We sell to small pizzerias, and they keep asking for one counter where a cook can roll dough, reach the toppings and keep the day's stock cold without leaving the spot. So I want a plug-in refrigerated prep counter, about 2,000 a year. Dough is worked directly on the top, over at least 400 mm of depth, and people lean on its front edge with 600 N. Behind that go five GN 1/6 containers (rim 176 x 162 mm, 100 mm deep), chilled from below, open to the hand but covered from above. Underneath I want at least 200 L of cold room with doors and two GN 1/1 shelf places (530 x 325 mm), 15 kg on each, removable for washing.

It stands in a 1,000 mm gap between other counters, under a wall shelf at 1,200 mm, and has to go through an 800 mm doorway. Keep it under 120 kg. Floors are out by up to 10 mm. The cabinet must hold 5 °C in a 30 °C kitchen. There's no drain to connect to, just a 230 V Schuko socket. Doors should open at least 90 degrees and survive a 60 N shove at the edge when wide open. Flour gets everywhere, so the cook must be able to clean the cooling unit's air side with nothing more than a screwdriver. It has to pass EN 60335-2-89.

Parts and labour should come in around 900 euros. We're a normal catering-equipment firm: machining, tube bending, welding, foaming, cutting and folding in house or nearby, and suppliers for castings, mouldings, extrusions, rubber, glass, timber, stone, coatings, refrigeration and electrical parts.

## Design

**What the kitchen asks for**

Four cases set the sizes.
- Heat: 30 °C outside, 5 °C inside, all day.
- Tipping: 600 N on the front edge of the top.
- Doors: 60 N at the free edge of a door already at its stop.
- Stock: 150 N on each shelf, also while it is drawn out.

**Fitting pans, stock and machine into one gap**

1. *The pans set the width.* Five GN 1/6 rims side by side take 810 mm. A chamber 830 mm wide with 35 mm walls makes the cabinet 900 mm wide.

2. *The machine goes below.* A bought condensing unit is about 280 mm wide. Beside the chamber, with two 35 mm walls, it would leave 650 mm of the 1,000 mm gap. That is the bare width of two shelves, without guides or a centre post, so they would have to be stacked behind one wide door. Below, the unit costs height, which we have: the bay ends at 299 mm, the chamber runs from 340 to 799 mm and the work surface is at 865 mm.

3. *Two hinged doors.* One door across the front would sweep about 880 mm into the aisle. Each door here is 426 mm wide.

4. *Dough in front, toppings behind.* The top overhangs the body by 70 mm and covers the doors. The flat area is 462 mm deep. A stainless hood, open at the front, covers the pans.

**Keeping the cold in**

5. *Foamed walls.* Rigid polyurethane fills the space between the skins: 33 mm at the back, 33.6 mm at the sides and 38 mm under the worktop, behind the hollow crossbeam. It also bonds the thin sheets into one stiff body. About 2.3 m² of wall at 0.025 W/mK and 34 mm leaks 1.7 W/K. With pans and edges I estimate 2.7 W/K, still to be tested.

6. *A cold wall instead of a finned coil.* A finned coil in the chamber would collect flour and take stock room. I put about 11 m of 8 mm copper tube on the outside of the liner, under aluminium foil, which leaves a smooth wall to wipe. A 20 W fan in a duct moves air along the wall and under the pans. The load is 2.7 x 25 + 20 = 88 W. At an estimated 6.9 W/K, the wall must run at 5 - 88/6.9 = -8 °C. The unit is rated 180 W at -10 °C, so the wall is the limit.

7. *Plastic at the openings.* PVC angles cover the wall's edge round the doors. The roof liner is formed ABS, so apart from the pans no metal leads from the chamber to the deck or pan frame. The mullion is a PVC profile with foam in its three cells. I estimate its face at 21.5 °C, against a dew point of 20 °C in a humid kitchen.

8. *Steel strips on elastic tape.* The magnetic gaskets need steel to hold to, so 430 stainless strips lie on the PVC. PVC grows about 0.06 mm per metre and kelvin more than steel. Over 876 mm and 10 K that is 0.5 mm, or 0.26 mm at each end, which 0.5 mm acrylic foam tape takes in shear.

**The top and its load**

9. *Granite, 25 mm.* A thin steel top warms quickly under hands and dough. The slab weighs 29.5 kg, which the mass limit allows. The 600 N at 70 mm overhang gives 42 N·m. If only 200 mm of width carries it, the stress is 42,000 / (200 x 25²/6) = 2 MPa, low for granite.

10. *Front feet close to the face.* They stand 58 mm behind it, so the lever to the stone's edge is 128 mm and the tipping moment is 77 N·m. I estimate 200 N·m of holding moment with both doors open. Both loaded shelves drawn right out would add at most 300 x 0.248 = 74 N·m, 151 N·m in all.

**Doors that close themselves and stop**

11. *Pivots.* Each door turns on a pin in a plastic bush above and on a bought spring closer below. A folded recess serves as the handle, so nothing sticks out. The gasket pushes into a groove and pulls out for washing.

12. *Stop at 110 degrees.* A dog under the door meets a screw head 19 mm from the pivot. The shove acts at 415 mm, so the screw sees 60 x 415/19 = 1,310 N, or 92 MPa in shear over the M5 thread's 14.2 mm². The dog pushes 3.5 mm above the bracket, so the screw needs 1,310 x 3.5/4.25 = 1,080 N of preload to keep its head seated. The closer's spindle takes the same force back; its bending is still to be worked out. The bracket is 5 mm stainless, screwed into an aluminium post in the leg.

**Water, flour and wiring**

13. *Melt water.* The chamber floor falls at least 1 degree to a drain, which drips into a tray on the machine plate. The compressor's hot gas pipe runs through the tray and dries about 0.9 L a day (estimate).

14. *Air side.* Room air enters through a perforated hatch in front of the condenser. One screw frees it. A baffle keeps warm exhaust from returning.

15. *Earthing.* Terminals, fuse and earth stud sit in a steel box behind the controls. The back skin, which roofs the wiring, is riveted to the side skins, since adhesive alone would leave it unearthed.

**Making 2,000 a year**

- Sheet parts: laser cut and folded, with no dedicated tools. Stainless 304 goes where food, hands or wet cloths reach. The hidden back skin, machine plate, baffle, control box, tray holder and rear grille are galvanised, for cost.
- Chamber floor: cut, then pressed once for its fall.
- PVC profiles: extruded. The opening's frame alone uses 2.8 m a cabinet, 5.7 km a year, which repays a die. Mullion and crossbeam share one section.
- Roof liner and water tray: vacuum formed, because their tools cost far less than injection moulds. They need draft and round corners.
- Shelves: steel wire, resistance welded and powder coated.
- Refrigerant pipes: copper, bent and silver brazed.
- Bought: condensing unit, fans, controller, switch, closers, pans, feet, and granite cut to size.

**Order of assembly**

1. Join the skins, rails and leg posts. Fix the brazed, leak-tested evaporator to the liner.
2. Lower the liner into the shell, add the suction line, capillary and drain, and foam the body.
3. Build the machine plate aside, slide it in from the front and fit the feet.
4. Braze the lines; test, evacuate and charge.
5. Fit the fan duct, rear grille, cord and wiring.
6. Fit mullion, crossbeam, tapes and strips, then the deck with its foamed roof.
7. Add shelves, front panel, doors and hatch.
8. Fix the hood, bed the granite, seal round the pan frame and put in the pans.

**Check against the brief**

- Gap, doorway, wall shelf: met. 900 mm wide, 715 mm deep over the rear screw heads, 1,086 mm high and 1,092 mm with the feet wound out.
- Mass under 120 kg: met by estimate, about 104 kg; to be weighed.
- Floor out by 10 mm: met, the feet have 15 mm of travel.
- Dough area 400 mm: met, 462 mm.
- 600 N on the edge: met by calculation, also at the corners. If the feet are levelled badly and the one behind hangs free, leaning there can put about 1,180 N on the nearest one (600 x 850/800 = 640 N from the load, an estimated 540 N from the cabinet), too much for a foot rated 100 kg. With half of the shelves' 300 N it sees 1,180 + 150 = 1,330 N. So all four feet are rated 150 kg, or 1,470 N. After levelling, their lock nuts are tightened against the rivet nuts' heads, which spares the rivet nuts' thin necks. Each foot stands 49 mm in from the side and bends its base rail by 1,330 x 49 = 65 N·m, or about 53 MPa. The rail's floor spans 5 mm from the rivet nut's head to the wall on each side. If 20 mm of its length carries the load, 2 mm sheet sees (665 x 5/2) / (20 x 2²/6) = 125 MPa there. 1.5 mm sheet would see about 240 MPa, over the 210 MPa at which 304 can yield. Slab and tipping have margin in the sums above; tipping is to be tested.
- Five GN 1/6 pans: met, 5 x 162 = 810 mm of rims on an 896 mm frame, over the chamber and under the hood. How cold the open toppings stay is to be tested.
- Cold room 200 L: met, 229 L before the fan duct.
- Shelves: both places are GN 1/1 and pull out. Five 8 mm cross members share 150 N, 24 MPa each; to be tested. Drawn half out, the frame's two 8 mm sides carry 75 N at 133 mm, 99 MPa each. Nothing stops the shelf there, so either a stop is added or sides and guides are worked out for a longer pull.
- 5 °C at 30 °C: to be tested. Near 2 °C the cold wall has little left over.
- Doors: met, 110 degrees. Between counters that reach equally far forward this takes 31 mm beside the cabinet, and it has 50 mm on each side when centred. The 60 N shove is to be tested.
- No drain: to be tested in humid weather.
- Cleaning with a screwdriver: met, one screw.
- Schuko socket: met. Cooling unit, fan and controller take 90 + 20 + 3 = 113 W, within the counter's rated input of 155 W.
- EN 60335-2-89: to be tested.
- 900 euros: not costed; parts and labour have to be priced before release. Galvanised hidden parts, formed plastics, folded sheet and a bought cooling unit serve it.

Weak spots, accepted or still open:
- Only their weight seals the pan rims, and all five must stay in place. The buyer has to say whether cooks can keep to that.
- The unheated steel strips beside the gaskets can mist in a humid kitchen. If they do, they need a heating wire, which isn't in the model yet.
- One evaporator joint lies in the foam, where it can't be repaired. So it is leak tested before foaming.
- The deck is only bonded to the side skins. The bond has to be tested with the 600 N at a corner.
- The closer's flange and the stop dog show under the doors.

design.py (build123d, millimetres) builds the pieces and their assembly, and ends with product, the parts list, where each made piece names the folder of its shop programs. Its other words: bodies: what moves as one, the first standing still; joins: how the copies of a body hold; joints: a tree, each at 0 in the pose drawn; stops: copies that meet at the end of a range; cables: drawn only; order: each copy with the way it comes from, and how far; show: about six seconds of the product at work; carries: the load of its use; yearly: how many are made in a year; spec: the ratings, loads, sizes and flows of such a product. Part 1 of 3:

FILE: design.py
"""Refrigerated pizza prep counter: two doors, granite worktop, five GN 1/6 pans."""
from itertools import pairwise

from build123d import *


# Sheet gauges; a bend has an inside radius of one thickness unless it names another
LINER_T, SKIN_T, DECK_T, RAIL_T, PIVOT_PLATE_T, HINGE_T = 0.6, 0.8, 1.2, 2, 2.5, 5
HEM = 6  # edges that hands meet are folded back
TRIM_PLAY = 0.5  # at the trimmed edges of pressed and formed pieces
# Screw holes
M2_5_CLEAR, M4_CLEAR, M5_CLEAR, M6_CLEAR, M8_CLEAR = 2.9, 4.5, 5.5, 6.4, 8.5
STUD_D, GLAND_HOLE = 4, 16.2  # self-clinching M4 stud, M16 glands
WELD_NUT_HOLE, WELD_NUT_FLATS, WELD_NUT_H, WELD_NUT_PILOT = 7, 10, 4, 0.7  # DIN 929 M5
INSERT_HOLE, INSERT_HEAD, INSERT_L = 7, 1, 13  # M5 rivet nuts in thin walls
RIVET_D, RIVET_HOLE, RIVET_HEAD, RIVET_BULB, RIVET_GRIP = 3.2, 3.3, (6.7, 1.3), 4.6, SKIN_T + LINER_T  # blind rivets

# Body: x = 0 is its middle, y = 0 its front face
HALF, DEPTH, BASE, TOP = 450, 640, 30, 840
LEG, BAY_TOP = 33, 297
WALL, COVE, TOP_FLANGE, BACK_FLANGE, FRONT_LAP = 35, 12, 22, 28, 12
UNDERSIDE = 299
EARTH_RIVETS = [(s * (HALF - BACK_FLANGE / 2), UNDERSIDE + 25) for s in (-1, 1)]  # (x, z); they earth the back skin to the side skins
BODY_TOP = TOP - DECK_T
FOAM_TOP = BODY_TOP - SKIN_T
IN_X, IN_Y, FLOOR = HALF - WALL, DEPTH - WALL, 340  # the chamber
POST_W, POST_D, POST_Z = 50, 20, (BASE + 2 * SKIN_T, UNDERSIDE)
POST_X = HALF - 2 * SKIN_T - POST_W / 2
BREAK_T, BREAK_DEEP = 2, 40  # thermal break round the opening
CEILING, ROOF_T, ROOF_SEAT, ROOF_PLAY = BODY_TOP - BREAK_DEEP, 2, 5, 2  # roof and crossbeam lie on the liner's edge, in a rebate of the foam
LINER_FRONT, OPENING_TOP = SKIN_T + BREAK_T, CEILING - BREAK_T
BREAK_X, BREAK_Z = HALF - BREAK_T, (FLOOR + BREAK_T - WALL, OPENING_TOP + WALL)
TAPE_W, TAPE_T, BREAK_RIB = 15, 0.5, 4  # elastic tape bonds the steel to the PVC profiles, which grow more with heat
BEAM_W, BEAM_DEEP, BEAM_WALL, BEAM_CELLS = 100, BREAK_DEEP - TAPE_T, 2.5, 3  # mullion and crossbeam
CELL_PITCH, CELL_PLAY, CORE_HOLE = (BEAM_W - BEAM_WALL) / BEAM_CELLS, 0.5, 10
MULLION_Z, ROOF_FRONT = (FLOOR + BREAK_T, OPENING_TOP), LINER_FRONT + BEAM_W
CORE_W, CORE_DEEP, CORE_Z = CELL_PITCH - BEAM_WALL - CELL_PLAY, BEAM_DEEP - 2 * BEAM_WALL - CELL_PLAY, (MULLION_Z[0], MULLION_Z[1] - CELL_PLAY)  # foam in the mullion's cells
STRIKE_W, CROSS_STRIKE_W, STRIKE_Z = 20, 30, (327, 798)
STRIKE_X = (-428, -40, 0, 40, 428)  # magnetic strips
DRAIN_AT, SLEEVE_AT, PIPE_D, PIPE_WALL = (0, 400), (0, 575), 16, 1.5
FLOOR_RIM, FLOOR_FALL, SUMP_W, SUMP_DEEP = 8, 7, (70, 36), 2  # the floor falls 1 degree or more toward the drain
SUMP_Z = FLOOR - FLOOR_FALL - SUMP_DEEP
FITTING_D, FITTING_L, FITTING_FLANGE, FITTING_SOCKET = 21, 24, (32, 1.5), 18  # drain fitting
DRAIN_Z, SLEEVE_Z, LEADS_D, PUTTY_L = (112, SUMP_Z - 9), (287, 355), 5, 15
FOAM_DENSITY = 40  # kg/m3, rigid polyurethane

# Top
HINGE_RAIL_Z = 827
STONE_FRONT, STONE_T, STEP_W, STEP_H, STONE_EASE = -70, 25, 28, 8, 4
HOOD_FRONT, HOOD_TOP, BORDER, HOOD_LAP = 420, 1086, 28, 12
HOOD_SCREWS = [(x, 857) for x in (-390, -130, 130, 390)]
PANS, PAN_W, PAN_L, PAN_Y, PAN_SEAT = 5, 162, 176, 510, 874  # rim to EN 631, GN 1/6; the pans hang level
PAN_RIM, PAN_RIM_R, PAN_CORNER, PAN_EDGE = 12, 12, 32, 1.5
PAN_DEEP, PAN_TAPER, PAN_HEEL, PAN_LIP = 100, 3, 16, 3
PAN_WINDOW = (PANS * PAN_W - 16, PAN_L - 16)
FRAME_X, FRAME_Y = HALF - 2.5 * SKIN_T, (HOOD_FRONT + SKIN_T + 0.2, DEPTH - INSERT_HEAD)
WELL_MARGIN, WELL_CORNER, WELL_HIGH, WELL_TAPER, WELL_LIP = 5.5, 17, 90, 4, 4  # the well as formed, before its top is cut off

# Doors
DOOR_X, DOOR_W, DOOR_Z, DOOR_FRONT, DOOR_BACK = 234, 426, (300, 822), -55, -14
GRIP_Y, GRIP_Z, LIP_Z, LIP_R = -33, (762, 783), 803, 8
PIVOT_X, PIVOT_Y, DOOR_SWING = 436, -27, 110
BAR_W, BAR_H, BAR_L, BAR_END = 15, 10, 100, 9.5
BAR_AT = (BAR_END - BAR_L / 2, GRIP_Y + SKIN_T + BAR_W / 2 - PIVOT_Y)  # its middle, from the pivot
GASKET_W, GASKET_H, GASKET_WALL, GASKET_IN = 20, 14.2, 0.6, 16
GASKET_SIZE, GASKET_Z = (DOOR_W - 2 * GASKET_IN, DOOR_Z[1] - DOOR_Z[0] - 2 * GASKET_IN), sum(DOOR_Z) / 2  # on its centre line
RETAINER_T, RETAINER_LAP, GROOVE_MOUTH, GROOVE_W, GROOVE_DEEP = 1.2, 13, 2.8, 5, 4.2
DART_W, DART_STEM, DART_TIP, DART_L, DART_NECK = 3.6, 1.8, 0.8, 3.8, RETAINER_T + 0.3  # its barbs fold in beside the stem, and spring out clear of the groove's lips
MAGNET_W, MAGNET_H, MAGNET_PLAY = 9, 3, 0.4
MAGNET_Z = GASKET_H - GASKET_WALL - MAGNET_H / 2
BUSH_D, BUSH_BORE, BUSH_L, BUSH_FLANGE, BUSH_T, BUSH_HOLE = 8, 6, 10, 12, 1, 9.5
PIN_D, PIN_L, PIN_THREAD, PIN_RELIEF, PIN_CHAMFER, PIN_FLATS, PIN_STUD = 5.9, 9, 6, (4.6, 2), 0.8, 13, 12
CLOSER_D, CLOSER_L, CLOSER_FLANGE, CLOSER_SCREW_X, CLOSER_HOLE = 14, 90, (86, 18, 3), (-38, -68), 16
SPINDLE_D, SPINDLE_L, SPINDLE_SQUARE, SPINDLE_STUD = 8, 30, 6, 14
CLOSER_BAR_W, CLOSER_BAR_AT = 25, (BAR_AT[0], -2.5)
DOG_TOP = DOOR_Z[0] - CLOSER_FLANGE[2]
STOP_R, STOP_HEAD, DOG_X, DOG_Y, DOG_NOTCH = 19, 8.5, (-76, -12), (-8, 18), -26  # from the pivot
BRACKET_W, BRACKET_Z, BRACKET_OUT, BRACKET_R = 28, (256, 290), 51, 6.5
BRACKET_SCREWS = [(-6.5, 273), (6.5, 273), (0, 264)]
PIVOT_PLATE, PIVOT_PLATE_END, DOOR_LIFT = (100, 44), 12, 0.8
PIN_COLLAR = HINGE_RAIL_Z - DOOR_Z[1] - BUSH_T - DOOR_LIFT

# Front of the machine bay
PANEL_X, PANEL_TOP, PANEL_FLANGE = 413, 295, 12
PANEL_SCREW_X, PANEL_SCREW_Z, CAP_D, CAP_WASHER_T = 406, (40, 288), 17, 1.2
VENT_D, VENT_PITCH, VENT_ROWS, VENT_COLUMNS, VENT_AT = 8, 15, 11, 19, (-237, 160)
HATCH_AT, HATCH_SIZE, HATCH_R, HATCH_GAP, HATCH_COLUMNS, HATCH_SCREW_Z = (280, 160), (219, 188), 10, 1, 13, 87
LEDGE, CATCH_SIZE, CATCH_DROP = 6, (150, 18), 6
FASCIA_AT, FASCIA_SIZE, FASCIA_T = (37, 168), (151, 78), 0.5
CONTROLLER_AT, CONTROLLER_SIZE, CONTROLLER_CUT, CONTROLLER_BOW = (14, 159), (80, 35), (71, 29), 350
SWITCH_AT, SWITCH_SIZE, SWITCH_CUT, SWITCH_TILT = (83, 159), (30, 35), (22.2, 30.2), 8

# Machine bay
RAIL_Y, RAIL_W, RAIL_FLANGE, RAIL_TOP, FOOT_X, RIVET_NUT_HOLE = (58, 560), 30, 22, 56, 400, 11  # the front feet stand close behind the legs, against tipping
PLATE_X, PLATE_Y, PLATE_TOP, PLATE_EDGE = (-240, 395), (2.5, 602), RAIL_TOP + DECK_T, 40
PLATE_SCREW_X, PLATE_SCREW_Y = (-200, 200), RAIL_W / 2 + RAIL_FLANGE / 2 + 1  # in the rails' outer flanges; two are before and behind the unit
PLATE_SCREWS = [(x, y + s * PLATE_SCREW_Y) for s, y in zip((-1, 1), RAIL_Y) for x in PLATE_SCREW_X]
UNIT_AT, UNIT_W, UNIT_D, UNIT_H, UNIT_HOLES, UNIT_FAN, UNIT_POT = (250, 275), 280, 380, 215, (250, 320), 172, (185, 145, 160)
UNIT_BOLTS = [(UNIT_AT[0] + a * UNIT_HOLES[0] / 2, UNIT_AT[1] + b * UNIT_HOLES[1] / 2) for a in (-1, 1) for b in (-1, 1)]
UNIT_PIPE_X, LIQUID_Z, SUCTION_Z, UNIT_FAN_AT, POT_Y = 127, 80, 140, (0, -90, 117.5), 54.5
HOT_STUB_X, HOT_STUB_Y, HOT_Z = -160, (POT_Y, 5), 130  # out of the compressor, and into the condenser
CHARGE_Z, CHARGE_PINCH = 165, 10  # the compressor's charging tube
BAFFLE_X, BAFFLE_Y, BAFFLE_TOP, BAFFLE_WINDOW, BAFFLE_SEAL_W, BAFFLE_SEAL_T = (108, 392), UNIT_AT[1] - UNIT_D / 2 - 0.5, 285, (180, 174), 10, 12
BOX_X, BOX_BACK, BOX_TOP = (-50, 106), 115, 210
CORD_D, CORD_AT, CORD_EXIT, GROMMET_AT, GROMMET_HOLE = 8, (-25, 95), (200, 78), [(25, 185), (60, 185)], 12
CLIP_AT, CLIP_BASE, CLIP_BORE, CLIP_W, CLIP_T = [(45, 230, 0), (45, 450, 0), (200, 500, -90)], (25, 19, 1.5), 9, 10, 1.2  # (x, y, turn) under the chamber
CLIP_DROP = CLIP_BASE[2] + (CLIP_BORE + CLIP_T) / 2
STRIP_AT, STRIP_PITCH, STRIP_WEB, EARTH_AT, FUSE_AT, FUSE_HOLES = (20, 120), 8, 6.4, (70, 100), (-20, 160), 18  # (x, z) on the box's back
HOLDER_SCREWS = [(x + s * pitch / 2, y) for (x, y), pitch in ((STRIP_AT, STRIP_PITCH), (FUSE_AT, FUSE_HOLES)) for s in (-1, 1)]
TRAY_AT, TRAY_SIZE, TRAY_H, TRAY_T, TRAY_RIM, TRAY_DRAFT = (-40, 350), (260, 200), 40, 2, 8, 5
HOLDER_W, HOLDER_H, TRAY_Z = 30, 25, PLATE_TOP + SKIN_T
GRILLE_X, GRILLE_Z, GRILLE_SLOT, GRILLE_PITCH, GRILLE_COUNT, GRILLE_MID = 448, (32, UNDERSIDE - 2), (8, 50), (16, 60), (50, 3), 190
GRILLE_Y, GRILLE_SCREW_X, GRILLE_SCREW_Z, GRILLE_FLANGE = DEPTH + INSERT_HEAD, HALF - 13, (60, 270), 20

# Cooling circuit
TUBE_D, TUBE_WALL, TUBE_TOP, TUBE_PITCH, TUBE_PASSES, TUBE_TURN_Y, TUBE_END_Z = 8, 0.75, 780, 80, 6, 200, 255
TUBE_STANDOFF = LINER_T + TUBE_D / 2
TUBE_R = COVE + TUBE_STANDOFF
INLET, OUTLET, TUBE_BACK = (IN_X + TUBE_STANDOFF, 115), (IN_X + TUBE_STANDOFF, 70), IN_Y + TUBE_STANDOFF
SUCTION_D, SUCTION_WALL, SUCTION_R, LAP = 9.52, 0.7, 24, 10  # 3/8 inch tube, which slips over 8 mm
STUB_X, STUB_Y, STUB_Z = UNIT_AT[0] + UNIT_PIPE_X, UNIT_AT[1] + UNIT_D / 2, PLATE_TOP + SUCTION_Z
LOOP_X, LOOP_Y, LAGGING_END, LAGGING_D, LAGGING_BORE = 250, (540, 612), 505, 30, 12  # the suction line's loop and foam sleeve
HOT_LOOP_X, HOT_LOOP_Y, HOT_LOOP_Z, HOT_LOOP_R = (-135, 50), 415, TRAY_Z + 9, 16
CAPILLARY_D, CAPILLARY_WALL, CAPILLARY_R, COIL_R, COIL_PITCH, COIL_TURNS, COIL_AT = 2, 0.6, 10, 25, 3, 9, (260, 490)
REDUCER_D, REDUCER_STEP, REDUCER_BORE, REDUCER_HEAD, NIPPLE_D, NIPPLE_WALL = (6.4, 4.7), 8, 2.1, 2, 6.35, 0.7
COIL_JOINT = (-INLET[0], TUBE_TURN_Y, TUBE_TOP - (TUBE_PASSES - 1) / 2 * TUBE_PITCH)

# Inside the chamber
SHELF_W, SHELF_L, SHELF_Z, SHELF_ROD, SHELF_R = 325, 530, 540, 8, 20  # EN 631, GN 1/1
WIRE_D, WIRES, WIRE_PITCH, RODS, ROD_PITCH = 4, 9, 30, 3, 131
WELD_SET = 0.04
GUIDE_GAP, GUIDE_LIP, GUIDE_PLAY, HOOK_L, HOOK_OUT, HOOK_Y = 14, (9, 14), 2, 11, 4, (76, 562)
HOOK_H, NOTCH_W, HOOK_SEAT, HOOK_NECK, HOOK_PLAY = GUIDE_GAP - 2 * DECK_T, 1.6, 2, 6, 0.4
SLOT_RUN, SLOT_W, SLOT_NICK, SLOT_PITCH, SLOTS, SLOT_MID, UPRIGHT_H, UPRIGHT_W = 6, 2, 1.5, 50, 4, 515, 200, 32
DUCT_X, DUCT_FRONT, DUCT_Z, DUCT_BACK, DUCT_FOOT = 63, 535, (FLOOR + 4, 720), IN_Y - INSERT_HEAD, 18  # it clears a pan 150 deep
GUIDE_X = (DUCT_X + HOOK_OUT, DUCT_X + HOOK_OUT + 2 * (DECK_T + GUIDE_PLAY) + SHELF_W)
SHELF_X, UPRIGHT_X = sum(GUIDE_X) / 2, GUIDE_X[1] + HOOK_OUT
DUCT_SCREWS = [(s * (DUCT_X + DUCT_FOOT / 2 + 1), z) for s in (-1, 1) for z in (420, 660)]
UPRIGHT_Y, UPRIGHT_SCREW_Z = SKIN_T + BREAK_DEEP + INSERT_HEAD, (SLOT_MID - 70, SLOT_MID + 70)
FAN_Z, FAN_S, FAN_T, FAN_FLANGE, FAN_HOLES, FAN_BORE, FAN_HUB = 655, 120, 38, 5, 105, 115, 64
GUARD_SLOT, GUARD_PITCH, GUARD_SLOTS, INTAKE_W, INTAKE_Z, PROBE_Z, PROBE_D, PROBE_L, PROBE_OUT = 5.5, 8, 13, 50, 410, 485, 6, 50, 22

FRONT, BACK, DOWN, LEFT = (90, 0, 0), (-90, 0, 0), (180, 0, 0), (0, -90, 0)  # turn a piece's +z that way
UP = (Align.CENTER, Align.CENTER, Align.MIN)
LOW = (Align.MIN, Align.MIN)


def across(y):
    """The sketch plane (x, z) at depth y; it faces the front."""
    return Plane.XZ.offset(-y)


def folded(along, points, t, start, end, radius=None):
    """A sheet folded at points, from start to end along an axis. The metal lies to the left of the points."""
    plane, sign = {"x": (Plane.YZ, 1), "y": (Plane.XZ, -1), "z": (Plane.XY, 1)}[along]
    near = [Vector(p) for p in points]
    left = [Vector(0, 0, 1).cross(b - a).normalized() for a, b in pairwise(near)]
    corners = list(zip(left[:1] + left, left + left[-1:]))
    far = [p + (a + b) * (t / (1 + a.dot(b))) for p, (a, b) in zip(near, corners)]
    with BuildPart() as sheet:
        with BuildSketch(plane.offset(sign * start)) as section:
            with BuildLine():
                Polyline(*near, *far[::-1], close=True)
            make_face()
            for p, q, (a, b) in list(zip(near, far, corners))[1:-1]:
                outer, inner = (p, q) if a.cross(b).Z > 0 else (q, p)
                fillet(section.vertices().sort_by_distance(inner)[0], radius or t)
                fillet(section.vertices().sort_by_distance(outer)[0], (radius or t) + t)
        extrude(amount=end - start, dir=plane.z_dir * sign)
    return sheet.part


def hem(tip, toward, inward, length, t):
    """An open hem for a flange that ends 2 t short of tip, a point in the plane of its outer face."""
    with BuildPart() as fold:
        with BuildSketch(Plane(tip, x_dir=toward, z_dir=Vector(toward).cross(Vector(inward)))):
            with Locations((-2 * t, 2 * t)):
                Circle(2 * t)
                Circle(t, mode=Mode.SUBTRACT)
                Rectangle(2 * t, 4 * t, align=(Align.MAX, Align.CENTER), mode=Mode.SUBTRACT)
            with Locations((-2 * t - HEM, 3 * t)):
                Rectangle(HEM, t, align=LOW)
        extrude(amount=length / 2, both=True)
    return fold.part


def route(points, radius):
    """The centre line of a bent rod or tube."""
    with BuildLine() as path:
        FilletPolyline(*points, radius=radius)
    return path.wire()


def tube(path, d, wall=0):
    """Rod or tube along a path."""
    with BuildPart() as piece:
        with BuildSketch(Plane(path @ 0, z_dir=path % 0)):
            Circle(d / 2)
            if wall:
                Circle(d / 2 - wall, mode=Mode.SUBTRACT)
        sweep(path=path)
    return piece.part


def sleeve(d, bore, length):
    with BuildPart() as piece:
        Cylinder(d / 2, length, align=UP)
        if bore:
            Hole(bore / 2)
    return piece.part


def mitred(section, length, middle=0):
    """A profile along x, its section in (y, z), mitred at both ends: length holds at y = middle, and grows with y."""
    with BuildPart() as piece:
        with BuildSketch(Plane.YZ):
            add(section)
        extrude(amount=length, both=True)
        for s in (-1, 1):
            split(bisect_by=Plane((s * length / 2, middle, 0), z_dir=(-s, 1, 0)))
    return piece.part


# ---- Body

def make_right_side_skin():
    t = SKIN_T
    with BuildPart() as skin:
        add(folded("z", [(HALF - LEG, 0), (HALF, 0), (HALF, DEPTH), (HALF - BACK_FLANGE, DEPTH)], t, BASE + 2 * t, BODY_TOP - 2 * t))
        add(folded("y", [(HALF - LEG, BASE), (HALF, BASE), (HALF, BODY_TOP), (HALF - TOP_FLANGE, BODY_TOP)], t, LINER_FRONT + t, DEPTH - 4 * t))
        with BuildSketch(across(0)):
            with Locations((HALF - FRONT_LAP, BAY_TOP)):  # the strike strips take the flange's place round the chamber
                Rectangle(LEG, TOP, align=(Align.MAX, Align.MIN))
            with Locations([(PIVOT_X + x, z) for x, z in BRACKET_SCREWS]):
                Circle(M5_CLEAR / 2)
        extrude(amount=-t, mode=Mode.SUBTRACT)
        with BuildSketch(across(DEPTH)):
            with Locations([(GRILLE_SCREW_X, z) for z in GRILLE_SCREW_Z]):
                Circle(INSERT_HOLE / 2)
            with Locations(EARTH_RIVETS[1]):
                Circle(RIVET_HOLE / 2)
        extrude(amount=t, mode=Mode.SUBTRACT)
    return skin.part


def make_left_side_skin():
    return mirror(make_right_side_skin(), Plane.YZ)


def rivet_fixings():
    return [Location((x, DEPTH - RIVET_GRIP, z), BACK) for x, z in EARTH_RIVETS]


def make_back_skin():
    """Back and underside of the chamber in one sheet"""
    t, x, back = LINER_T, HALF - SKIN_T, DEPTH - SKIN_T
    with BuildPart() as skin:
        add(folded("x", [(LINER_FRONT, UNDERSIDE), (back, UNDERSIDE), (back, FOAM_TOP)], t, 2 * t - x, x - 2 * t))
        add(folded("y", [(t - x, UNDERSIDE - 15), (t - x, UNDERSIDE), (x - t, UNDERSIDE), (x - t, UNDERSIDE - 15)], t, 8, back - 8))
        with BuildSketch(Plane.XY.offset(UNDERSIDE)):
            with Locations(DRAIN_AT, SLEEVE_AT):
                Circle(PIPE_D / 2 + 0.1)
            with Locations(INLET, OUTLET):
                Circle(TUBE_D / 2 + 1)
        extrude(amount=t, mode=Mode.SUBTRACT)
        with Locations(rivet_fixings()):
            Hole(RIVET_HOLE / 2, t)
    return skin.part


def post_threads():
    return [(PIVOT_X + x, z) for x, z in BRACKET_SCREWS] + [(PANEL_SCREW_X, z) for z in PANEL_SCREW_Z]


def make_leg_post():
    """Stands inside a front leg, takes the lower hinge's torque up to the foamed body, and carries the M5 threads"""
    with BuildPart() as post:
        with Locations((POST_X, sum(POST_Z) / 2)):
            Box(POST_W, POST_Z[1] - POST_Z[0], POST_D)
        with Locations(post_threads()):
            Hole(5 / 2)
    return post.part

def make_base_rail():
    """Hat section with two feet; the side walls stand on it by the tabs at its ends"""
    t, w, low, x, edge = RAIL_T, RAIL_W / 2, BASE + SKIN_T, HALF - SKIN_T, RAIL_W / 2 + RAIL_FLANGE
    with BuildPart() as rail:
        add(folded("x", [(-edge, RAIL_TOP - t), (-w, RAIL_TOP - t), (-w, low), (w, low), (w, RAIL_TOP - t), (edge, RAIL_TOP - t)], t, 2 * t - x, x - 2 * t))
        with PolarLocations(0, 2):
            add(folded("z", [(x, -edge), (x, t - w), (-x, t - w), (-x, -edge)], t, low + 2 * t, RAIL_TOP - 2 * t))
        with GridLocations(2 * FOOT_X, 0, 2, 1):
            Hole(RIVET_NUT_HOLE / 2)
        with Locations([(x, PLATE_SCREW_Y) for x in PLATE_SCREW_X]):
            Hole(WELD_NUT_HOLE / 2)
    return rail.part


def chamber_outline():
    """The liner's outside, seen from above."""
    with BuildSketch() as outline:
        with Locations((0, LINER_FRONT)):
            Rectangle(2 * (IN_X + LINER_T), IN_Y + LINER_T - LINER_FRONT, align=(Align.CENTER, Align.MIN))
        fillet(outline.vertices().group_by(Axis.Y)[-1], COVE + LINER_T)
    return outline.sketch

def duct_fixings():
    return [Location((x, DUCT_BACK, z), FRONT) for x, z in DUCT_SCREWS]


def make_liner_wall():
    x, y = IN_X + LINER_T, IN_Y + LINER_T
    with BuildPart() as wall:
        add(folded("z", [(x, LINER_FRONT), (x, y), (-x, y), (-x, LINER_FRONT)], LINER_T, FLOOR, CEILING, COVE))
        with Locations(duct_fixings()):
            Hole(INSERT_HOLE / 2, INSERT_L)
    return wall.part


def chamber_room(shell):
    """The room over the floor, which falls from its rim to a sump: shell = 0 gives the floor's top, its thickness the underside."""
    front = SKIN_T + BREAK_DEEP + FLOOR_RIM
    with BuildPart() as room:
        with BuildSketch(Plane.XY.offset(FLOOR - shell)):
            with Locations((0, front)):
                RectangleRounded(2 * (IN_X - FLOOR_RIM), IN_Y - FLOOR_RIM - front, COVE, align=(Align.CENTER, Align.MIN))
        for z, size in zip((FLOOR - FLOOR_FALL, SUMP_Z), SUMP_W):
            with BuildSketch(Plane((*DRAIN_AT, z - shell))):
                RectangleRounded(size, size, COVE)
        loft(ruled=True)
        with BuildSketch(Plane.XY.offset(FLOOR - shell)):
            add(chamber_outline())
        extrude(amount=TOP + shell)
    return room.part


def make_liner_floor():
    with BuildPart() as floor:
        add(chamber_room(LINER_T))
        add(chamber_room(0), mode=Mode.SUBTRACT)
        split(bisect_by=across(LINER_FRONT + TRIM_PLAY), keep=Keep.BOTTOM)
        for at, d in ((DRAIN_AT, FITTING_D), (SLEEVE_AT, PIPE_D)):
            with Locations((*at, FLOOR)):
                Hole((d + 0.1) / 2)
    return floor.part


def body_foam_block():
    """The room inside the outer skins."""
    with BuildPart() as block:
        with BuildSketch(Plane.XY.offset(UNDERSIDE + LINER_T)):
            with Locations((0, LINER_FRONT)):
                Rectangle(2 * (HALF - SKIN_T), DEPTH - SKIN_T - LINER_T - LINER_FRONT, align=(Align.CENTER, Align.MIN))
        extrude(amount=FOAM_TOP - UNDERSIDE - LINER_T)
        fillet(block.edges().filter_by(Axis.Y) + block.faces().sort_by(Axis.Y)[-1].edges(), 3)
    return block.part


def foam_plug():
    """The room that the body's foam leaves for the chamber and its roof."""
    with BuildPart() as plug:
        add(chamber_room(LINER_T))
        with BuildSketch(Plane.XY.offset(CEILING)):
            offset(roof_outline(0), ROOF_PLAY)
        extrude(amount=TOP)
    return plug.part


def make_body_foam():
    """Rigid polyurethane, foamed between skins and liner"""
    with BuildPart() as foam:
        add(body_foam_block())
        add(foam_plug(), mode=Mode.SUBTRACT)
        with Locations(DRAIN_AT, SLEEVE_AT):
            Hole(PIPE_D / 2)
        with Locations((*DRAIN_AT, SUMP_Z)):
            Hole(FITTING_D / 2, FITTING_L)
        add(foamed_in(), mode=Mode.SUBTRACT)
    return foam.part


def break_section():
    """PVC angle: one leg covers the wall's edge, and is recessed for the tape beside a rib that meets the skin; the other laps the liner"""
    with BuildSketch() as section:
        Polygon((0, 0), (0, BREAK_DEEP), (BREAK_T, BREAK_DEEP), (BREAK_T, BREAK_T), (WALL, BREAK_T), (WALL, 0), align=None)
        Rectangle(WALL - BREAK_RIB, TAPE_T, align=LOW, mode=Mode.SUBTRACT)
    return section.sketch


def make_cross_break():
    return mitred(break_section(), 2 * BREAK_X, WALL)


def make_side_break():
    return mitred(break_section(), BREAK_Z[1] - BREAK_Z[0], WALL)


def beam_section():
    """Hollow PVC profile"""
    with BuildSketch() as section:
        Rectangle(BEAM_W, BEAM_DEEP)
        with GridLocations(CELL_PITCH, 0, BEAM_CELLS, 1):
            Rectangle(CELL_PITCH - BEAM_WALL, BEAM_DEEP - 2 * BEAM_WALL, mode=Mode.SUBTRACT)
    return section.sketch


def make_mullion():
    with BuildPart() as mullion:
        with BuildSketch(Plane.XY.offset(MULLION_Z[0])):
            add(beam_section())
        extrude(amount=MULLION_Z[1] - MULLION_Z[0])
        with Locations([Location((0, BEAM_DEEP / 2, z), BACK) for z in UPRIGHT_SCREW_Z]):
            Hole(INSERT_HOLE / 2, 2 * BEAM_WALL)
    return mullion.part


def make_mullion_foam():
    """A strip of rigid polyurethane fills each cell, so that the mullion's face does not sweat; any of them takes the rivet nuts"""
    with BuildPart() as foam:
        with BuildSketch(Plane.XY.offset(CORE_Z[0])):
            Rectangle(CORE_W, CORE_DEEP)
        extrude(amount=CORE_Z[1] - CORE_Z[0])
        with Locations([Location((0, CORE_DEEP / 2, z), BACK) for z in UPRIGHT_SCREW_Z]):
            Hole(CORE_HOLE / 2, INSERT_L)
    return foam.part


def make_crossbeam():
    with BuildPart() as beam:
        with BuildSketch(Plane.YZ):
            add(beam_section())
        extrude(amount=IN_X + ROOF_SEAT, both=True)
    return beam.part


def make_upright_strike():
    with BuildPart() as strip:
        Box(STRIKE_W, STRIKE_Z[1] - STRIKE_Z[0], SKIN_T)
    return strip.part


def make_cross_strike():
    with BuildPart() as strip:
        Box(2 * (HALF - FRONT_LAP), CROSS_STRIKE_W, SKIN_T)
    return strip.part


def tape(length):
    with BuildPart() as strip:
        Box(length, TAPE_W, TAPE_T, align=UP)
    return strip.part


def make_cross_tape():
    return tape(2 * (HALF - FRONT_LAP))


def make_upright_tape():
    return tape(STRIKE_Z[1] - STRIKE_Z[0])


def make_beam_tape():
    return tape(2 * (IN_X + ROOF_SEAT))


# ---- Top

def roof_outline(front):
    with BuildSketch() as outline:
        with Locations((0, front)):
            Rectangle(2 * (IN_X + ROOF_SEAT), IN_Y + ROOF_SEAT - front, align=(Align.CENTER, Align.MIN))
    return outline.sketch


def make_deck():
    """Closes the body under the granite; its front is folded into the rail that carries the upper pivots."""
    t = DECK_T
    with BuildPart() as deck:
        add(folded("x", [(DOOR_FRONT, TOP), (DOOR_FRONT, HINGE_RAIL_Z), (0, HINGE_RAIL_Z), (0, BODY_TOP), (DEPTH, BODY_TOP)], t, -HALF, HALF))
        with Locations([(s * PIVOT_X, PIVOT_Y, HINGE_RAIL_Z + t) for s in (-1, 1)]):
            Hole(M6_CLEAR / 2, t)
        with BuildSketch(Plane.XY.offset(TOP)):
            add(roof_outline(FRAME_Y[0] + SKIN_T))  # it keeps clear of the cold well
        extrude(amount=-t, mode=Mode.SUBTRACT)
    return deck.part


def make_pivot_plate():
    """Lies in the deck's rail and spreads the upper pin's moment"""
    with BuildPart() as plate:
        with BuildSketch():
            with Locations((PIVOT_PLATE_END - PIVOT_PLATE[0] / 2, 0)):
                RectangleRounded(*PIVOT_PLATE, 3)
            Circle(M6_CLEAR / 2, mode=Mode.SUBTRACT)
        extrude(amount=PIVOT_PLATE_T)
    return plate.part


def make_pan_frame():
    """Lifts the pans to the level of the granite step."""
    t, x, (front, back) = SKIN_T, FRAME_X, FRAME_Y
    with BuildPart() as frame:
        add(folded("x", [(back, TOP), (back, PAN_SEAT), (front, PAN_SEAT), (front, TOP)], t, 2 * t - x, x - 2 * t))
        add(folded("y", [(x, TOP), (x, PAN_SEAT), (-x, PAN_SEAT), (-x, TOP)], t, front + 2 * t, back - 2 * t))
        with BuildSketch(Plane.XY.offset(PAN_SEAT)):
            with Locations((0, PAN_Y)):
                RectangleRounded(*PAN_WINDOW, PAN_RIM_R)
        extrude(amount=-t, mode=Mode.SUBTRACT)
        with BuildSketch(across(back)):
            with Locations(HOOD_SCREWS):
                Circle(INSERT_HOLE / 2)
        extrude(amount=t, mode=Mode.SUBTRACT)
    return frame.part


def well_form(shell):
    """Ceiling and pan well, seen from the foam (shell = 0) or from the chamber."""
    mouth = [size + 2 * WELL_MARGIN for size in PAN_WINDOW]
    return Location((0, PAN_Y, CEILING + ROOF_T), DOWN) * dish(mouth, WELL_CORNER, WELL_HIGH, WELL_TAPER, 6, WELL_LIP, PAN_Y - BEAM_W - PAN_L / 4, shell)


def make_roof_liner():
    """Formed from plastic sheet, so that no metal leads from the chamber to the deck or the pan frame"""
    with BuildPart() as liner:
        with BuildSketch(Plane.XY.offset(CEILING)):
            add(roof_outline(ROOF_FRONT + TRIM_PLAY))
        extrude(amount=PAN_SEAT - SKIN_T - TRIM_PLAY - CEILING)
        add(well_form(0), mode=Mode.INTERSECT)
        add(well_form(ROOF_T), mode=Mode.SUBTRACT)
    return liner.part


def hood_fixings():
    return [Location((x, DEPTH, z), BACK) for x, z in HOOD_SCREWS]


def nut_caps(places):
    """The room that rivet nuts and their screws take in the foam, under their caps of tape."""
    with BuildPart() as room:
        with Locations(places):
            Cylinder(INSERT_HOLE / 2 + 0.5, INSERT_L + 4, align=UP, rotation=DOWN)
    return room.part


def make_roof_foam():
    """Rigid polyurethane, foamed between the roof liner and the deck, and on up into the pan frame"""
    t, (front, back) = SKIN_T, FRAME_Y
    with BuildPart() as foam:
        with BuildSketch(Plane((0, front + t, TOP))):
            Rectangle(2 * (FRAME_X - t), back - front - 2 * t, align=(Align.CENTER, Align.MIN))
        extrude(amount=PAN_SEAT - t - TOP)
        fillet(foam.faces().sort_by(Axis.Z)[-1].edges(), 1)
        for outline, top in ((roof_outline(ROOF_FRONT), BODY_TOP), (roof_outline(front + t), TOP)):
            with BuildSketch(Plane.XY.offset(CEILING + ROOF_T)):
                add(outline)
            extrude(amount=top - CEILING - ROOF_T)
        add([well_form(0), nut_caps(hood_fixings())], mode=Mode.SUBTRACT)
    return foam.part


def make_worktop():
    with BuildPart() as stone:
        with BuildSketch(Plane.YZ):
            step = HOOD_FRONT - STEP_W
            Polygon((STONE_FRONT, 0), (HOOD_FRONT, 0), (HOOD_FRONT, STONE_T + STEP_H), (step, STONE_T + STEP_H), (step, STONE_T), (STONE_FRONT, STONE_T), align=None)
        extrude(amount=HALF, both=True)
        fillet(stone.edges().filter_by(Axis.X).group_by(Axis.Z)[-1].sort_by(Axis.Y)[0], STONE_EASE)
        fillet(stone.faces().sort_by(Axis.Y)[0].edges() + stone.edges().filter_by(Axis.Y).group_by(Axis.Z)[1], STONE_EASE)
    return stone.part


def make_hood():
    """Sides and top in one sheet, with the mitred border at the front and a lap for the back."""
    t, x = SKIN_T, HALF - 2 * SKIN_T
    with BuildPart() as hood:
        add(folded("y", [(HALF, TOP), (HALF, HOOD_TOP), (-HALF, HOOD_TOP), (-HALF, TOP)], t, HOOD_FRONT + 2 * t, DEPTH - 2 * t))
        add(folded("x", [(DEPTH, HOOD_TOP - HOOD_LAP), (DEPTH, HOOD_TOP), (HOOD_FRONT, HOOD_TOP), (HOOD_FRONT, HOOD_TOP - BORDER + 2 * t)], t, -x, x))
        add(folded("z", [(HALF - BORDER + 2 * t, HOOD_FRONT), (HALF, HOOD_FRONT), (HALF, DEPTH), (HALF - HOOD_LAP, DEPTH)], t, TOP, HOOD_TOP - 2 * t))
        low, high = PAN_SEAT + 2, HOOD_TOP - 1.5 * BORDER
        add(hem((0, HOOD_FRONT, HOOD_TOP - BORDER), (0, 0, -1), (0, 1, 0), 2 * HALF - 3 * BORDER, t))
        add(hem((HALF - BORDER, HOOD_FRONT, (low + high) / 2), (-1, 0, 0), (0, 1, 0), high - low, t))
        with BuildSketch(across(DEPTH)):  # the lap clears the pan frame
            with Locations((HALF, TOP)):
                Rectangle(2 * HOOD_LAP, PAN_SEAT + t - TOP, align=(Align.CENTER, Align.MIN))
        extrude(amount=2 * t, mode=Mode.SUBTRACT)
        with BuildSketch(across(DEPTH)):  # mitres
            with Locations(Location((x, HOOD_TOP - 2 * t), 45)):
                Rectangle(2 * BORDER, 0.4, align=(Align.MAX, Align.CENTER))
        extrude(amount=DEPTH, mode=Mode.SUBTRACT)
        split(bisect_by=Plane.YZ)
        mirror(about=Plane.YZ)
    return hood.part


def make_hood_back():
    with BuildPart() as back:
        with BuildSketch(across(DEPTH)):
            with Locations((0, TOP - 20)):  # laps over the body's back
                Rectangle(2 * (HALF - SKIN_T), HOOD_TOP - SKIN_T - TOP + 20, align=(Align.CENTER, Align.MIN))
            with Locations(HOOD_SCREWS):
                Circle(M5_CLEAR / 2, mode=Mode.SUBTRACT)
        extrude(amount=-LINER_T)
    return back.part


def make_hood_sealant():
    """Fills the slots round the pan frame, and bonds the hood's sides and the granite to it"""
    with BuildPart() as sealant:
        with BuildSketch(Plane((0, sum(FRAME_Y) / 2, TOP))):
            RectangleRounded(2 * (HALF - SKIN_T), DEPTH - HOOD_FRONT, 2 * SKIN_T)
            Rectangle(2 * FRAME_X, FRAME_Y[1] - FRAME_Y[0], mode=Mode.SUBTRACT)
        extrude(amount=PAN_SEAT - 2 * SKIN_T - TOP)
        add(make_hood(), mode=Mode.SUBTRACT)
        with Locations(hood_fixings()):
            Hole(6, INSERT_HEAD)
    return sealant.part


def dish(size, corner, deep, taper, heel, lip, rim, shell):
    """A tapered bowl under a plate whose underside is z = shell: shell = 0 gives a pan's outside, its thickness the inside."""
    with BuildPart() as bowl:
        for z in (shell, shell - deep):
            inset = shell + (shell - z) * taper / deep
            with BuildSketch(Plane.XY.offset(z)):
                RectangleRounded(size[0] - 2 * inset, size[1] - 2 * inset, corner - inset)
        loft(ruled=True)
        fillet(bowl.faces().sort_by(Axis.Z)[0].edges(), heel - shell)
        mouth = bowl.faces().sort_by(Axis.Z)[-1].edges()
        with Locations((0, 0, shell)):
            Box(size[0] + 2 * rim, size[1] + 2 * rim, 10, align=UP)
        fillet([bowl.edges().sort_by_distance(e @ 0.5)[0] for e in mouth], lip + shell)
    return bowl.part


def pan_form(shell):
    return dish((PAN_W - 2 * PAN_RIM, PAN_L - 2 * PAN_RIM), PAN_CORNER, PAN_DEEP, PAN_TAPER, PAN_HEEL, PAN_LIP, PAN_RIM, shell)


def make_pan():
    """Its rim ends in a turned-down edge, on which it lies."""
    with BuildPart() as pan:
        with BuildSketch(Plane.XY.offset(LINER_T)) as outline:
            RectangleRounded(PAN_W - 0.5, PAN_L, PAN_RIM_R)
        extrude(amount=-2 * PAN_DEEP)
        add(pan_form(0), mode=Mode.INTERSECT)
        with BuildSketch():
            add(outline.sketch_local)
            offset(outline.sketch_local, -LINER_T, mode=Mode.SUBTRACT)
        extrude(amount=-PAN_EDGE)
        add(pan_form(LINER_T), mode=Mode.SUBTRACT)
    return pan.part


# ---- Doors: both are alike and have a bore at each corner, for a pivot or for the foam to be poured; x = 0 is a door's middle

def door_bores():
    return [(s * (PIVOT_X - DOOR_X), PIVOT_Y) for s in (-1, 1)]


def make_door_skin():
    t, x, (low, high) = SKIN_T, DOOR_W / 2, DOOR_Z
    with BuildPart() as skin:
        add(folded("x", [(GRIP_Y, high - t), (GRIP_Y, GRIP_Z[1]), (DOOR_FRONT, GRIP_Z[0]), (DOOR_FRONT, low), (DOOR_BACK, low)], t, 2 * t - x, x - 2 * t))
        add(folded("z", [(-x, DOOR_BACK), (-x, DOOR_FRONT), (x, DOOR_FRONT), (x, DOOR_BACK)], t, low + 2 * t, GRIP_Z[0] - t))
        with BuildSketch(Plane.YZ.offset(-x), Plane.YZ.offset(x - t)):  # the sides run on up beside the grip
            Polygon((DOOR_FRONT + 2 * t, GRIP_Z[0] - t), (DOOR_BACK, GRIP_Z[0] - t), (DOOR_BACK, high), (GRIP_Y, high), (GRIP_Y, GRIP_Z[1]), (DOOR_FRONT + 2 * t, GRIP_Z[0] + 2 * t), align=None)
        extrude(amount=t)
        with Locations([(*at, low) for at in door_bores()]):
            Hole(CLOSER_HOLE / 2, 2 * t)
        with Locations([(s * (PIVOT_X - DOOR_X + x), PIVOT_Y, low) for s in (-1, 1) for x in CLOSER_SCREW_X]):  # the spare two are taped shut inside
            Hole(M6_CLEAR / 2, 2 * t)
    return skin.part


def make_door_cap():
    """A door's top; its front edge turns down as the lip of the grip. Its holes clear the bush, which seats in the bar alone."""
    t, x = SKIN_T, DOOR_W / 2 - SKIN_T
    with BuildPart() as cap:
        add(folded("x", [(DOOR_BACK, DOOR_Z[1]), (DOOR_FRONT, DOOR_Z[1]), (DOOR_FRONT, LIP_Z + 2 * t)], t, -x, x))
        fillet(cap.edges().filter_by(Axis.Y).filter_by_position(Axis.Z, LIP_Z, LIP_Z + 3 * t), LIP_R)
        add(hem((0, DOOR_FRONT, LIP_Z), (0, 0, -1), (0, 1, 0), 2 * (x - LIP_R - 1), t))
        with Locations([(*at, DOOR_Z[1]) for at in door_bores()]):
            Hole((BUSH_HOLE + 0.1) / 2, t)
    return cap.part


def retainer_section():
    """PVC profile round a door's back: a thermal break between skin and liner, and the groove whose lips hold the gasket's dart"""
    t, top = RETAINER_T, (Align.CENTER, Align.MAX)
    with BuildSketch() as section:
        with Locations((-RETAINER_LAP, -t)):
            Rectangle(RETAINER_LAP + GASKET_IN - SKIN_T - 0.1, t, align=LOW)
        Rectangle(GROOVE_W + 2 * t, GROOVE_DEEP + t, align=top)
        Rectangle(GROOVE_MOUTH, t, align=top, mode=Mode.SUBTRACT)
        with Locations((0, -t)):
            Rectangle(GROOVE_W, GROOVE_DEEP - t, align=top, mode=Mode.SUBTRACT)
    return section.sketch


def make_cross_retainer():
    return mitred(retainer_section(), GASKET_SIZE[0])


def make_side_retainer():
    return mitred(retainer_section(), GASKET_SIZE[1])


def make_door_liner():
    """Lies behind the retainers' inner wings"""
    with BuildPart() as liner:
        with BuildSketch(Plane.XY.offset(-RETAINER_T)):
            Rectangle(*(size - GROOVE_W - 2 * RETAINER_T - 1 for size in GASKET_SIZE))
        extrude(amount=-LINER_T)
    return liner.part


def make_door_bar():
    """Lies inside a door's top, and holds the bush; its bore is taped shut against the foam"""
    with BuildPart() as bar:
        with Locations(BAR_AT):
            Box(BAR_L, BAR_W, BAR_H)
        Hole(BUSH_D / 2)
    return bar.part


def make_closer_bar():
    """Lies inside a door's foot, and carries the M5 threads for the closer and the stop dog"""
    with BuildPart() as bar:
        with Locations(CLOSER_BAR_AT):
            Box(BAR_L, CLOSER_BAR_W, BAR_H)
        Hole((CLOSER_D + 0.5) / 2)
        with Locations([(x, 0) for x in CLOSER_SCREW_X]):
            Hole(5 / 2)
    return bar.part


def make_stop_dog():
    """Screwed under the closer's flange; its nose meets the screw's head on the bracket when the door is wide open"""
    (tail, nose), (front, back), face = DOG_X, DOG_Y, STOP_HEAD / 2
    with BuildPart() as dog:
        with BuildSketch() as outline:
            Polygon((tail, front), (DOG_NOTCH, front), (DOG_NOTCH, face), (nose, face), (nose, back), (tail, back), align=None)
            fillet(outline.vertices(), 2.5)
            with Locations([(x, 0) for x in CLOSER_SCREW_X]):
                Circle(M5_CLEAR / 2, mode=Mode.SUBTRACT)
        extrude(amount=HINGE_T / 2, both=True)
    return dog.part


def door_back():
    """The place of the liner in a door."""
    return Location((0, DOOR_BACK, GASKET_Z), BACK)


def liner_room():
    """The room that the liner and the retainers' grooves take in a door's foam."""
    t, w = RETAINER_T, GROOVE_W + 2 * RETAINER_T
    with BuildPart() as room:
        for s, deep, mode in ((1, GROOVE_DEEP + t, Mode.ADD), (-1, GROOVE_DEEP + t, Mode.SUBTRACT), (-1, t + LINER_T, Mode.ADD)):
            Box(*(size + s * w for size in GASKET_SIZE), deep, align=UP, rotation=DOWN, mode=mode)
    return door_back() * room.part

def make_door_foam():
    """Rigid polyurethane, foamed inside the door"""
    t, pivot = SKIN_T, PIVOT_X - DOOR_X
    front, back, grip, low, high = DOOR_FRONT + t, DOOR_BACK - RETAINER_T, GRIP_Y + t, DOOR_Z[0] + t, DOOR_Z[1] - t
    with BuildPart() as foam:
        with BuildSketch(Plane.YZ):
            Polygon((front, low), (back, low), (back, high), (grip, high), (grip, GRIP_Z[1] - t), (front, GRIP_Z[0] - t), align=None)
        extrude(amount=DOOR_W / 2 - t, both=True)
        fillet(foam.edges().filter_by_position(Axis.Y, DOOR_FRONT, back - 1), 3)
        add(liner_room(), mode=Mode.SUBTRACT)
        with BuildSketch(Plane.XZ):  # it also flows round the bars, closer and plugs in these corners
            with Locations([(s * (pivot + BAR_END), z) for s in (-1, 1) for z in (low, high)]):
                Rectangle(2 * BAR_L, 3 * BAR_H)
            with Locations([(s * (pivot + BAR_END), DOOR_Z[0]) for s in (-1, 1)]):
                Rectangle(2 * (BAR_END + CLOSER_D), 2 * CLOSER_L)
        extrude(amount=-DOOR_FRONT, mode=Mode.SUBTRACT)
    return foam.part

def gasket_section():
    """Push-in dart, foot, soft bellows, the magnet's pocket and a lip; the shut door squeezes bellows and lip by a ninth."""
    w, face, top = GASKET_W / 2, (MAGNET_W + MAGNET_PLAY) / 2 + GASKET_WALL, GASKET_H
    web = top - 1.5 * GASKET_WALL - MAGNET_H - MAGNET_PLAY
    half = [(w, 0), (w, 4), (4.5, 5.3), (4.5, 6.3), (8.5, 7.6), (8.5, 9), (face, web - GASKET_WALL / 2), (face, top)]
    with BuildSketch() as outline:
        Polygon(*half, *[(-y, z) for y, z in half[::-1]], align=None)
    with BuildSketch() as section:
        add(outline.sketch)
        offset(outline.sketch, -GASKET_WALL, kind=Kind.INTERSECTION, mode=Mode.SUBTRACT)
        with Locations((0, web)):
            Rectangle(2 * face, GASKET_WALL)
        Polygon((face - 0.7, top), (face, top - 0.4), (face + 2.2, top + 0.6), (face + 1.9, top + 1.05), align=None)
        dart = [(DART_TIP / 2, -DART_L), (DART_W / 2, -DART_NECK - 0.5), (DART_W / 2, -DART_NECK), (DART_STEM / 2, -DART_NECK), (DART_STEM / 2, 0)]
        Polygon(*dart, *[(-y, z) for y, z in dart[::-1]], align=None)
    return section.sketch


def make_cross_gasket():
    return mitred(gasket_section(), GASKET_SIZE[0])


def make_side_gasket():
    return mitred(gasket_section(), GASKET_SIZE[1])


def magnet(length):
    """Mitred with its gasket, so that the frame's corners shut it in."""
    return mitred(Pos(0, MAGNET_Z) * Rectangle(MAGNET_W, MAGNET_H), length)


def make_cross_magnet():
    return magnet(GASKET_SIZE[0])


def make_side_magnet():
    return magnet(GASKET_SIZE[1])


def stop_place(s):
    """The stop screw of the left (-1) or right (1) door, from its pivot."""
    x, y, _ = Vector(-STOP_R, 0).rotate(Axis.Z, DOOR_SWING)
    return s * x, PIVOT_Y + y


def make_hinge_bracket():
    """Its square hole keys the closer's spindle, and it has a thread for the stop screw of either door. Its screw holes have play, so that the door can be set."""
    t, (low, high) = HINGE_T, BRACKET_Z
    with BuildPart() as bracket:
        add(folded("x", [(-BRACKET_OUT, high - t), (-t, high - t), (-t, low)], t, -BRACKET_W / 2, BRACKET_W / 2, BRACKET_R))
        fillet(bracket.edges().filter_by(Axis.Z).group_by(Axis.Y)[0], 6)
        fillet(bracket.edges().filter_by(Axis.Y).group_by(Axis.Z)[0], 3)
        with Locations([Location((x, -t, z), FRONT) for x, z in BRACKET_SCREWS]):
            Hole(M6_CLEAR / 2, t)
        with BuildSketch(Plane.XY.offset(high)):
            with Locations((0, PIVOT_Y)):
                Rectangle(SPINDLE_SQUARE + 0.2, SPINDLE_SQUARE + 0.2)
            with Locations(stop_place(-1), stop_place(1)):
                Circle(5 / 2)
        extrude(amount=-t, mode=Mode.SUBTRACT)
    return bracket.part


def make_upper_pin():
    """Thread below z = 0, then a hexagon for the spanner, and the journal."""
    with BuildPart() as pin:
        with BuildSketch(Plane.XZ):
            neck, groove, top = PIN_RELIEF[0] / 2, -PIN_RELIEF[1], PIN_COLLAR + PIN_L
            Polygon((0, -PIN_STUD), (PIN_THREAD / 2, -PIN_STUD), (PIN_THREAD / 2, groove), (neck, groove), (neck, 0), (PIN_D / 2, 0), (PIN_D / 2, top), (0, top), align=None)
        revolve(axis=Axis.Z)
        chamfer(pin.edges().group_by(Axis.Z)[0] + pin.edges().group_by(Axis.Z)[-1], PIN_CHAMFER)
        add(hexagon(PIN_FLATS, PIN_COLLAR))
    return pin.part


# ---- Front of the machine bay

def make_front_panel():
    t, x = SKIN_T, POST_X - POST_W / 2 - 2
    with BuildPart() as panel:
        add(folded("x", [(PANEL_FLANGE, PANEL_TOP), (0, PANEL_TOP), (0, BASE), (PANEL_FLANGE, BASE)], t, -x, x))
        with BuildSketch(across(0)):
            with Locations((0, (BASE + PANEL_TOP) / 2)):
                Rectangle(2 * PANEL_X, PANEL_TOP - BASE - 4 * t)
        extrude(amount=-t)
        with BuildSketch(across(0)):
            with Locations(VENT_AT):
                with GridLocations(VENT_PITCH, VENT_PITCH, VENT_COLUMNS, VENT_ROWS):
                    Circle(VENT_D / 2)
            with Locations(HATCH_AT):
                RectangleRounded(*(size + 2 * HATCH_GAP for size in HATCH_SIZE), HATCH_R + HATCH_GAP)
            with Locations(CONTROLLER_AT):
                Rectangle(*CONTROLLER_CUT)
            with Locations(SWITCH_AT):
                Rectangle(*SWITCH_CUT)
            with Locations([(s * PANEL_SCREW_X, z) for s in (-1, 1) for z in PANEL_SCREW_Z]):
                Circle(M5_CLEAR / 2)
        extrude(amount=-t, mode=Mode.SUBTRACT)
    return panel.part


def make_hatch():
    with BuildPart() as hatch:
        with BuildSketch():
            RectangleRounded(*HATCH_SIZE, HATCH_R)
            with GridLocations(VENT_PITCH, VENT_PITCH, HATCH_COLUMNS, VENT_ROWS):
                Circle(VENT_D / 2, mode=Mode.SUBTRACT)
            with Locations((0, HATCH_SCREW_Z)):
                Circle(M5_CLEAR / 2, mode=Mode.SUBTRACT)
        extrude(amount=-SKIN_T)
    return hatch.part


def make_hatch_catch():
    """Spot welded behind the hatch's lower edge; it hooks behind the panel"""
    with BuildPart() as catch:
        with BuildSketch():
            RectangleRounded(*CATCH_SIZE, 3)
        extrude(amount=-SKIN_T)
    return catch.part


def make_hatch_ledge():
    """Spot welded behind the panel; the hatch lies on it"""
    w, h = HATCH_SIZE
    with BuildPart() as ledge:
        with BuildSketch() as outline:
            with Locations((0, -h / 2)):
                Rectangle(w + 2 * (HATCH_GAP + LEDGE) - 1, h + 16, align=(Align.CENTER, Align.MIN))
                Rectangle(w - 2 * LEDGE, h / 2 + HATCH_SCREW_Z - 7.5, align=(Align.CENTER, Align.MIN), mode=Mode.SUBTRACT)
            fillet(outline.vertices(), 3)
            with Locations((0, HATCH_SCREW_Z)):
                Circle(WELD_NUT_HOLE / 2, mode=Mode.SUBTRACT)
        extrude(amount=-DECK_T)
    return ledge.part


def make_fascia():
    with BuildPart() as fascia:
        with BuildSketch():
            with Locations(FASCIA_AT):
                RectangleRounded(*FASCIA_SIZE, 3)
            with Locations(CONTROLLER_AT):
                Rectangle(CONTROLLER_CUT[0] + 2, CONTROLLER_CUT[1] + 2, mode=Mode.SUBTRACT)
            with Locations(SWITCH_AT):
                Rectangle(SWITCH_CUT[0] + 2, SWITCH_CUT[1] + 2, mode=Mode.SUBTRACT)
        extrude(amount=FASCIA_T)
    return fascia.part


# ---- Machine bay

def make_machine_plate():
    """Its upturned sides stiffen it between the rails; the cord leaves through the left one."""
    (left, right), edge = PLATE_X, RAIL_TOP + PLATE_EDGE
    with BuildPart() as plate:
        add(folded("y", [(left, edge), (left, RAIL_TOP), (right, RAIL_TOP), (right, edge)], DECK_T, *PLATE_Y))
        for places, d in ((UNIT_BOLTS, M8_CLEAR), (PLATE_SCREWS, M5_CLEAR)):
            with Locations(places):
                Hole(d / 2)
        with Locations(Location((left, *CORD_EXIT), LEFT)):
            Hole(GLAND_HOLE / 2, DECK_T)
    return plate.part


def make_baffle():
    """Leads the air from the hatch into the condenser, and keeps the warm exhaust out."""
    t, (left, right), front = LINER_T, BAFFLE_X, PLATE_Y[0]
    with BuildPart() as baffle:
        add(folded("z", [(right, front), (right, BAFFLE_Y), (left, BAFFLE_Y), (left, front)], t, PLATE_TOP + 2 * t, BAFFLE_TOP - 2 * t))
        add(folded("x", [(front, PLATE_TOP), (BAFFLE_Y, PLATE_TOP), (BAFFLE_Y, BAFFLE_TOP), (front, BAFFLE_TOP)], t, left + 2 * t, right - 2 * t))
        with BuildSketch(across(BAFFLE_Y)):
            with Locations((UNIT_AT[0], PLATE_TOP + UNIT_FAN_AT[2])):
                RectangleRounded(*BAFFLE_WINDOW, 5)
        extrude(amount=t, mode=Mode.SUBTRACT)
        with Locations((*PLATE_SCREWS[1], PLATE_TOP)):  # clears the screw's head
            Hole(6, 2 * t)
    return baffle.part


def make_baffle_seal():
    """Closes the gap between the baffle and the condenser's face, which squeezes it from 12 to 8.5."""
    with BuildPart() as seal:
        with BuildSketch():
            RectangleRounded(*(size + 2 * BAFFLE_SEAL_W for size in BAFFLE_WINDOW), 5)
            RectangleRounded(*BAFFLE_WINDOW, 5, mode=Mode.SUBTRACT)
        extrude(amount=BAFFLE_SEAL_T)
    return seal.part


def make_control_box():
    """Covers the controller and the switch; the front panel closes it. Terminals, fuse and earth stud are on its back, off the floor and facing the driver."""
    t, (left, right), front = DECK_T, BOX_X, SKIN_T + 1
    with BuildPart() as box:
        add(folded("z", [(right, front), (right, BOX_BACK), (left, BOX_BACK), (left, front)], t, PLATE_TOP + 2 * t, BOX_TOP - 2 * t))
        add(folded("x", [(BOX_BACK + 20, PLATE_TOP + t), (BOX_BACK, PLATE_TOP + t), (BOX_BACK, BOX_TOP), (front, BOX_TOP)], t, left + 2 * t, right - 2 * t))
        with BuildSketch(across(BOX_BACK)):
            for places, d in (([CORD_AT], GLAND_HOLE), (GROMMET_AT, GROMMET_HOLE), ([EARTH_AT], STUD_D), (HOLDER_SCREWS, M2_5_CLEAR)):
                with Locations(places):
                    Circle(d / 2)
        extrude(amount=t, mode=Mode.SUBTRACT)
    return box.part
